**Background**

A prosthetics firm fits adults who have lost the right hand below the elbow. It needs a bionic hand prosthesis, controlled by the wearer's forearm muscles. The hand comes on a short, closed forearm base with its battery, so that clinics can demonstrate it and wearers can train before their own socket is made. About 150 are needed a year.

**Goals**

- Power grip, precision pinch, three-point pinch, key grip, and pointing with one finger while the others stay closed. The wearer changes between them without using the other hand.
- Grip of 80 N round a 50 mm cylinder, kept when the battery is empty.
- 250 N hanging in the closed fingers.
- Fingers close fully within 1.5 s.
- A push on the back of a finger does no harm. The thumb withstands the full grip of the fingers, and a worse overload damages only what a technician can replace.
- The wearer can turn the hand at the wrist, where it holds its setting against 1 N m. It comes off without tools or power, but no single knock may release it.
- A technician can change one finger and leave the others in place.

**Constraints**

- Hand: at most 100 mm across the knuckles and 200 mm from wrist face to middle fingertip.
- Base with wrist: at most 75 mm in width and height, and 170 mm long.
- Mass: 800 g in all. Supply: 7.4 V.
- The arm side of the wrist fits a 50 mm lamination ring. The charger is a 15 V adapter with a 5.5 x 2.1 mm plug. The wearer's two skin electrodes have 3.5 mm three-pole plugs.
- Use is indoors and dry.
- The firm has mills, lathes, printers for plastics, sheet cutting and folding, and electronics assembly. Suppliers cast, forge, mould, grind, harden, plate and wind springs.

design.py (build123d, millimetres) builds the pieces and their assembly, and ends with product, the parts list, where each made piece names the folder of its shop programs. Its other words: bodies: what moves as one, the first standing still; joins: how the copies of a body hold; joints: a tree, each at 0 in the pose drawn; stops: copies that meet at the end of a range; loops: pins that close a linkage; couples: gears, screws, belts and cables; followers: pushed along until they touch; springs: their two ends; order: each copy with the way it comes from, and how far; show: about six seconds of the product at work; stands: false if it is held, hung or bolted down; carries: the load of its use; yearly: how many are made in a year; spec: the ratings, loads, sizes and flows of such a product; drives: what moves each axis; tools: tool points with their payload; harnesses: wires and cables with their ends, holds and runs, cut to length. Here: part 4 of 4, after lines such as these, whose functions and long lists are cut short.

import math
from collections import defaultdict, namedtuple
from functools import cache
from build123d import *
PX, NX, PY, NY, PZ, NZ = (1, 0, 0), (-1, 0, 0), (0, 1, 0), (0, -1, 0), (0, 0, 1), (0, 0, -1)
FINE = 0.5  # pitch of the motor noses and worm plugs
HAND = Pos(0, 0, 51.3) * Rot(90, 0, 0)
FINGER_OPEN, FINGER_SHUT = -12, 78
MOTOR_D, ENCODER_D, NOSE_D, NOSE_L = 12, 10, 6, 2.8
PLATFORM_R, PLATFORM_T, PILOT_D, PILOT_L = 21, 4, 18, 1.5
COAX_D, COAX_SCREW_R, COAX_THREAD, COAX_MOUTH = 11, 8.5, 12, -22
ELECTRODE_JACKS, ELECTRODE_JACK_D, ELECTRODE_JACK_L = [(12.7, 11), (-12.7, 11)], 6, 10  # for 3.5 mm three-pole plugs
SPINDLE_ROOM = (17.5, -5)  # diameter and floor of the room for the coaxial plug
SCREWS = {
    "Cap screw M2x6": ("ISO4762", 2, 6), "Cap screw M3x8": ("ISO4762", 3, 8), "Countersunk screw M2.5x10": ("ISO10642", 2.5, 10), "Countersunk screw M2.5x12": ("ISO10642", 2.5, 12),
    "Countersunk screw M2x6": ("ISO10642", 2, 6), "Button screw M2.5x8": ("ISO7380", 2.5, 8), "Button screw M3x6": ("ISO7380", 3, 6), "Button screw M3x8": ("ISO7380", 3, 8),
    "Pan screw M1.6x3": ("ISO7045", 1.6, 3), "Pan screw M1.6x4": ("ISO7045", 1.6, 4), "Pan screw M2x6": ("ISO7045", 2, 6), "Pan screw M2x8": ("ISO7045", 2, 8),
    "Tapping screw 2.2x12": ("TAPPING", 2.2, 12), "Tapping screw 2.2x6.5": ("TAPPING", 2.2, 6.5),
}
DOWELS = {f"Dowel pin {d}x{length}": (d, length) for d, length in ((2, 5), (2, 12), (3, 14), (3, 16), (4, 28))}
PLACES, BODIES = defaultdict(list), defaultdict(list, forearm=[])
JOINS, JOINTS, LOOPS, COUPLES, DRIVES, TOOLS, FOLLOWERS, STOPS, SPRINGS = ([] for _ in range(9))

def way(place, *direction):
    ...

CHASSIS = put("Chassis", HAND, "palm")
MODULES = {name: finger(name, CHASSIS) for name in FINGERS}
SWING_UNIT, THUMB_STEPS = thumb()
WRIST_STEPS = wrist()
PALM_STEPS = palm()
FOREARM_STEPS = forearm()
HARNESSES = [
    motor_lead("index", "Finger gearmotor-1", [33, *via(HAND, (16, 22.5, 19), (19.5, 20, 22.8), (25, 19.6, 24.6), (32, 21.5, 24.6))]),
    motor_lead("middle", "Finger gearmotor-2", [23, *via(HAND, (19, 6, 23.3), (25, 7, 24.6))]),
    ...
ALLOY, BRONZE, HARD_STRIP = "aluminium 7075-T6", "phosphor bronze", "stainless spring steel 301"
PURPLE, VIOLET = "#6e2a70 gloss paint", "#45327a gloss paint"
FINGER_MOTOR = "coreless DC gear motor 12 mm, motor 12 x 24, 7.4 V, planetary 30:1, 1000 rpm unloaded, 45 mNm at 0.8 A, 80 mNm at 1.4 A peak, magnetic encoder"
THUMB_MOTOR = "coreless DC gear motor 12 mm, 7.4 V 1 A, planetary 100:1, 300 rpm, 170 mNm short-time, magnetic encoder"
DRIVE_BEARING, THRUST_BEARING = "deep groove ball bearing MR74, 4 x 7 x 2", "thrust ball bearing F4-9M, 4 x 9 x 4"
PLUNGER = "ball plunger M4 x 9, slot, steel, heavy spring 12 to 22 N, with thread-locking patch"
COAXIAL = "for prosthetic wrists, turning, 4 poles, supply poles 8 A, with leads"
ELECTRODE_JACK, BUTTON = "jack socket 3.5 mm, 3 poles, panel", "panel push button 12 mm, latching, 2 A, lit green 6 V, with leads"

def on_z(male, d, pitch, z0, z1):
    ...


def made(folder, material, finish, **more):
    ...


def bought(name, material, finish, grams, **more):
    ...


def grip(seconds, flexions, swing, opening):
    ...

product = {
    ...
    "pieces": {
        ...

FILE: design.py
        "Thumb bush": made("thumb_bush", BRONZE, "bronze"),
        "Thumb link": made("thumb_link", HARD_STRIP, "stainless steel"),
        "Thumb knuckle": made("thumb_knuckle", ALLOY, "nickel"),
        "Thumb saddle": made("thumb_saddle", "PA12", PURPLE),
        "Thumb sleeve": made("thumb_sleeve", "PA12", PURPLE),
        "Thumb end": made("thumb_end", "PA12", PURPLE),
        "Thumb tip": made("thumb_tip", "rubber NBR", "black rubber"),
        "Wrist spindle": made("wrist_spindle", ALLOY, "dark grey anodised"),
        "Detent ring": made("detent_ring", HARD_STRIP, "stainless steel"),
        "Arm ring": made("arm_ring", "aluminium 6061-T6", "black anodised"),
        "Wrist bush": made("wrist_bush", "acetal (POM)", "black plastic"),
        "Wrist latch": made("wrist_latch", "stainless steel 304", "stainless steel"),
        "Latch spring": made("latch_spring", "stainless steel 304", "stainless steel"),
        "Lock ring": made("lock_ring", "PA12", "black plastic"),
        "Forearm housing": made("forearm_housing", "PA12", PURPLE),
        "End cap": made("end_cap", "PA12", PURPLE),
        "Oval plate": made("oval_plate", "PA12", "dark grey plastic"),
        "Battery cradle": made("battery_cradle", "PA12", "black plastic"),
        "Battery lid": made("battery_lid", "PA12", "black plastic"),
        "Control board": made("control_board", "FR4", "green plastic"),
        "Power board": made("power_board", "FR4", "green plastic"),
        "Touch panel": made("touch_panel", "FR4", "green plastic"),
        "Finger gearmotor": bought(FINGER_MOTOR, "steel", "nickel", 20, threads=on_z(True, NOSE_D, FINE, 0, NOSE_L)),
        "Finger gearmotor shaft": bought(FINGER_MOTOR, "steel", "steel", 0.4),
        "Thumb gearmotor": bought(THUMB_MOTOR, "steel", "nickel", 17, threads=on_z(True, NOSE_D, FINE, 0, NOSE_L)),
        "Thumb gearmotor shaft": bought(THUMB_MOTOR, "steel", "steel", 0.4),
        "Drive bearing inner ring": bought(DRIVE_BEARING, "bearing steel 100Cr6", "steel", 0.08),
        "Drive bearing outer ring": bought(DRIVE_BEARING, "bearing steel 100Cr6", "steel", 0.17),
        "Thrust bearing inner ring": bought(THRUST_BEARING, "bearing steel 100Cr6", "steel", 0.45),
        "Thrust bearing outer ring": bought(THRUST_BEARING, "bearing steel 100Cr6", "steel", 0.75),  # housing washer, balls and cage as one
        "Shim": bought("shim washer 7 x 9, phosphor bronze, 0.2 to 0.6 thick in steps of 0.05, chosen to fit", BRONZE, "bronze", 0.08),
        "Plunger body": bought(PLUNGER, "mild steel", "blackened steel", 0.67, threads=on_z(True, 4, 0.7, -9, 0)),
        "Plunger ball": bought(PLUNGER, "hardened steel", "hardened steel", 0.06),
        "Coaxial plug": bought(f"coaxial plug {COAXIAL}", "PC", "black plastic", 6),
        "Coaxial socket": bought(f"coaxial socket {COAXIAL}", "PC", "black plastic", 4, threads=on_z(True, COAX_THREAD, 1, SPINDLE_ROOM[1], PILOT_L)),
        "Button body": bought(BUTTON, "stainless steel 304", "stainless steel", 7, threads=on_z(True, 12, 0.75, 0, -11)),
        "Button lens": bought(BUTTON, "PC", "#35f08a plastic", 0.5),
        "Button nut": bought(BUTTON, "nickel brass", "nickel", 1.2, threads=on_z(False, 12, 0.75, 0, 2.5)),
        "Charging socket": {"bought": "JACK 5.5x2.1"},
        "Socket nut": {"bought": "ISO4035 M8x1"},
        "Battery": bought("lithium polymer battery pack 2S, 7.4 V 1300 mAh, 10 A, with protection and balancing board and thermistor", "lithium polymer", "blue plastic", 62),
        "Electrode socket": bought(ELECTRODE_JACK, "PA6-GF30", "black plastic", 1.2, threads=on_z(True, ELECTRODE_JACK_D, FINE, 0, 4.5)),
        "Electrode socket nut": bought(ELECTRODE_JACK, "nickel brass", "nickel", 0.42, threads=on_z(False, ELECTRODE_JACK_D, FINE, 0, 1.8)),
        "Insert M2x3": {"bought": "INSERT M2x3"},
        "Insert M3x4": {"bought": "INSERT M3x4"},
        **{name: {"bought": f"{standard} {'M' * (standard != 'TAPPING')}{d}x{length}", "finish": "stainless steel"} for name, (standard, d, length) in SCREWS.items()},
        **{name: {"bought": f"ISO2338 {d}x{length}", "finish": "stainless steel"} for name, (d, length) in DOWELS.items()},
    },
    "bodies": dict(BODIES),
    "joins": JOINS,
    "joints": sorted(JOINTS, key=lambda joint: joint["on"] != "forearm"),
    "loops": LOOPS,
    "couples": COUPLES,
    "followers": FOLLOWERS,
    "stops": STOPS,
    "springs": SPRINGS,
    "drives": DRIVES,
    "tools": TOOLS,
    "harnesses": HARNESSES,
    "order": WRIST_STEPS + PALM_STEPS + FOREARM_STEPS,
    "show": [
        {"light": True, "seconds": 0.3},
        grip(1.2, [FINGER_OPEN] * 4, 78, 45),  # flat hand
        grip(1.2, [10, 10, FINGER_SHUT, FINGER_SHUT], 40, 6),
        grip(0.6, [30.2, 29.6, FINGER_SHUT, FINGER_SHUT], 40, 6),  # tripod pinch
        grip(0.4, [10, 0, FINGER_SHUT, FINGER_SHUT], 54, 12),
        grip(0.5, [26.3, 0, FINGER_SHUT, FINGER_SHUT], 54, 12),  # precision pinch
        grip(0.7, [FINGER_OPEN, 10, 74, 74], 54, 50),  # letting go
        grip(1, [FINGER_OPEN] + [FINGER_SHUT] * 3, 74, 50),  # pointing
        grip(0.9, [55, 65, 74, 74], 74, 36),
        grip(0.4, [55, 65, 74, 74], 74, 20.2),  # key grip
        {"move": {"wrist": 60}, "seconds": 1},
    ],
    "carries": [{"on": [f"Middle fork-{k}" for k in range(1, 5)], "newtons": 250, "way": way(HAND, *PX)}],
    "stands": False,
    "spec": {"grams": 800, "volts": 7.4},
}
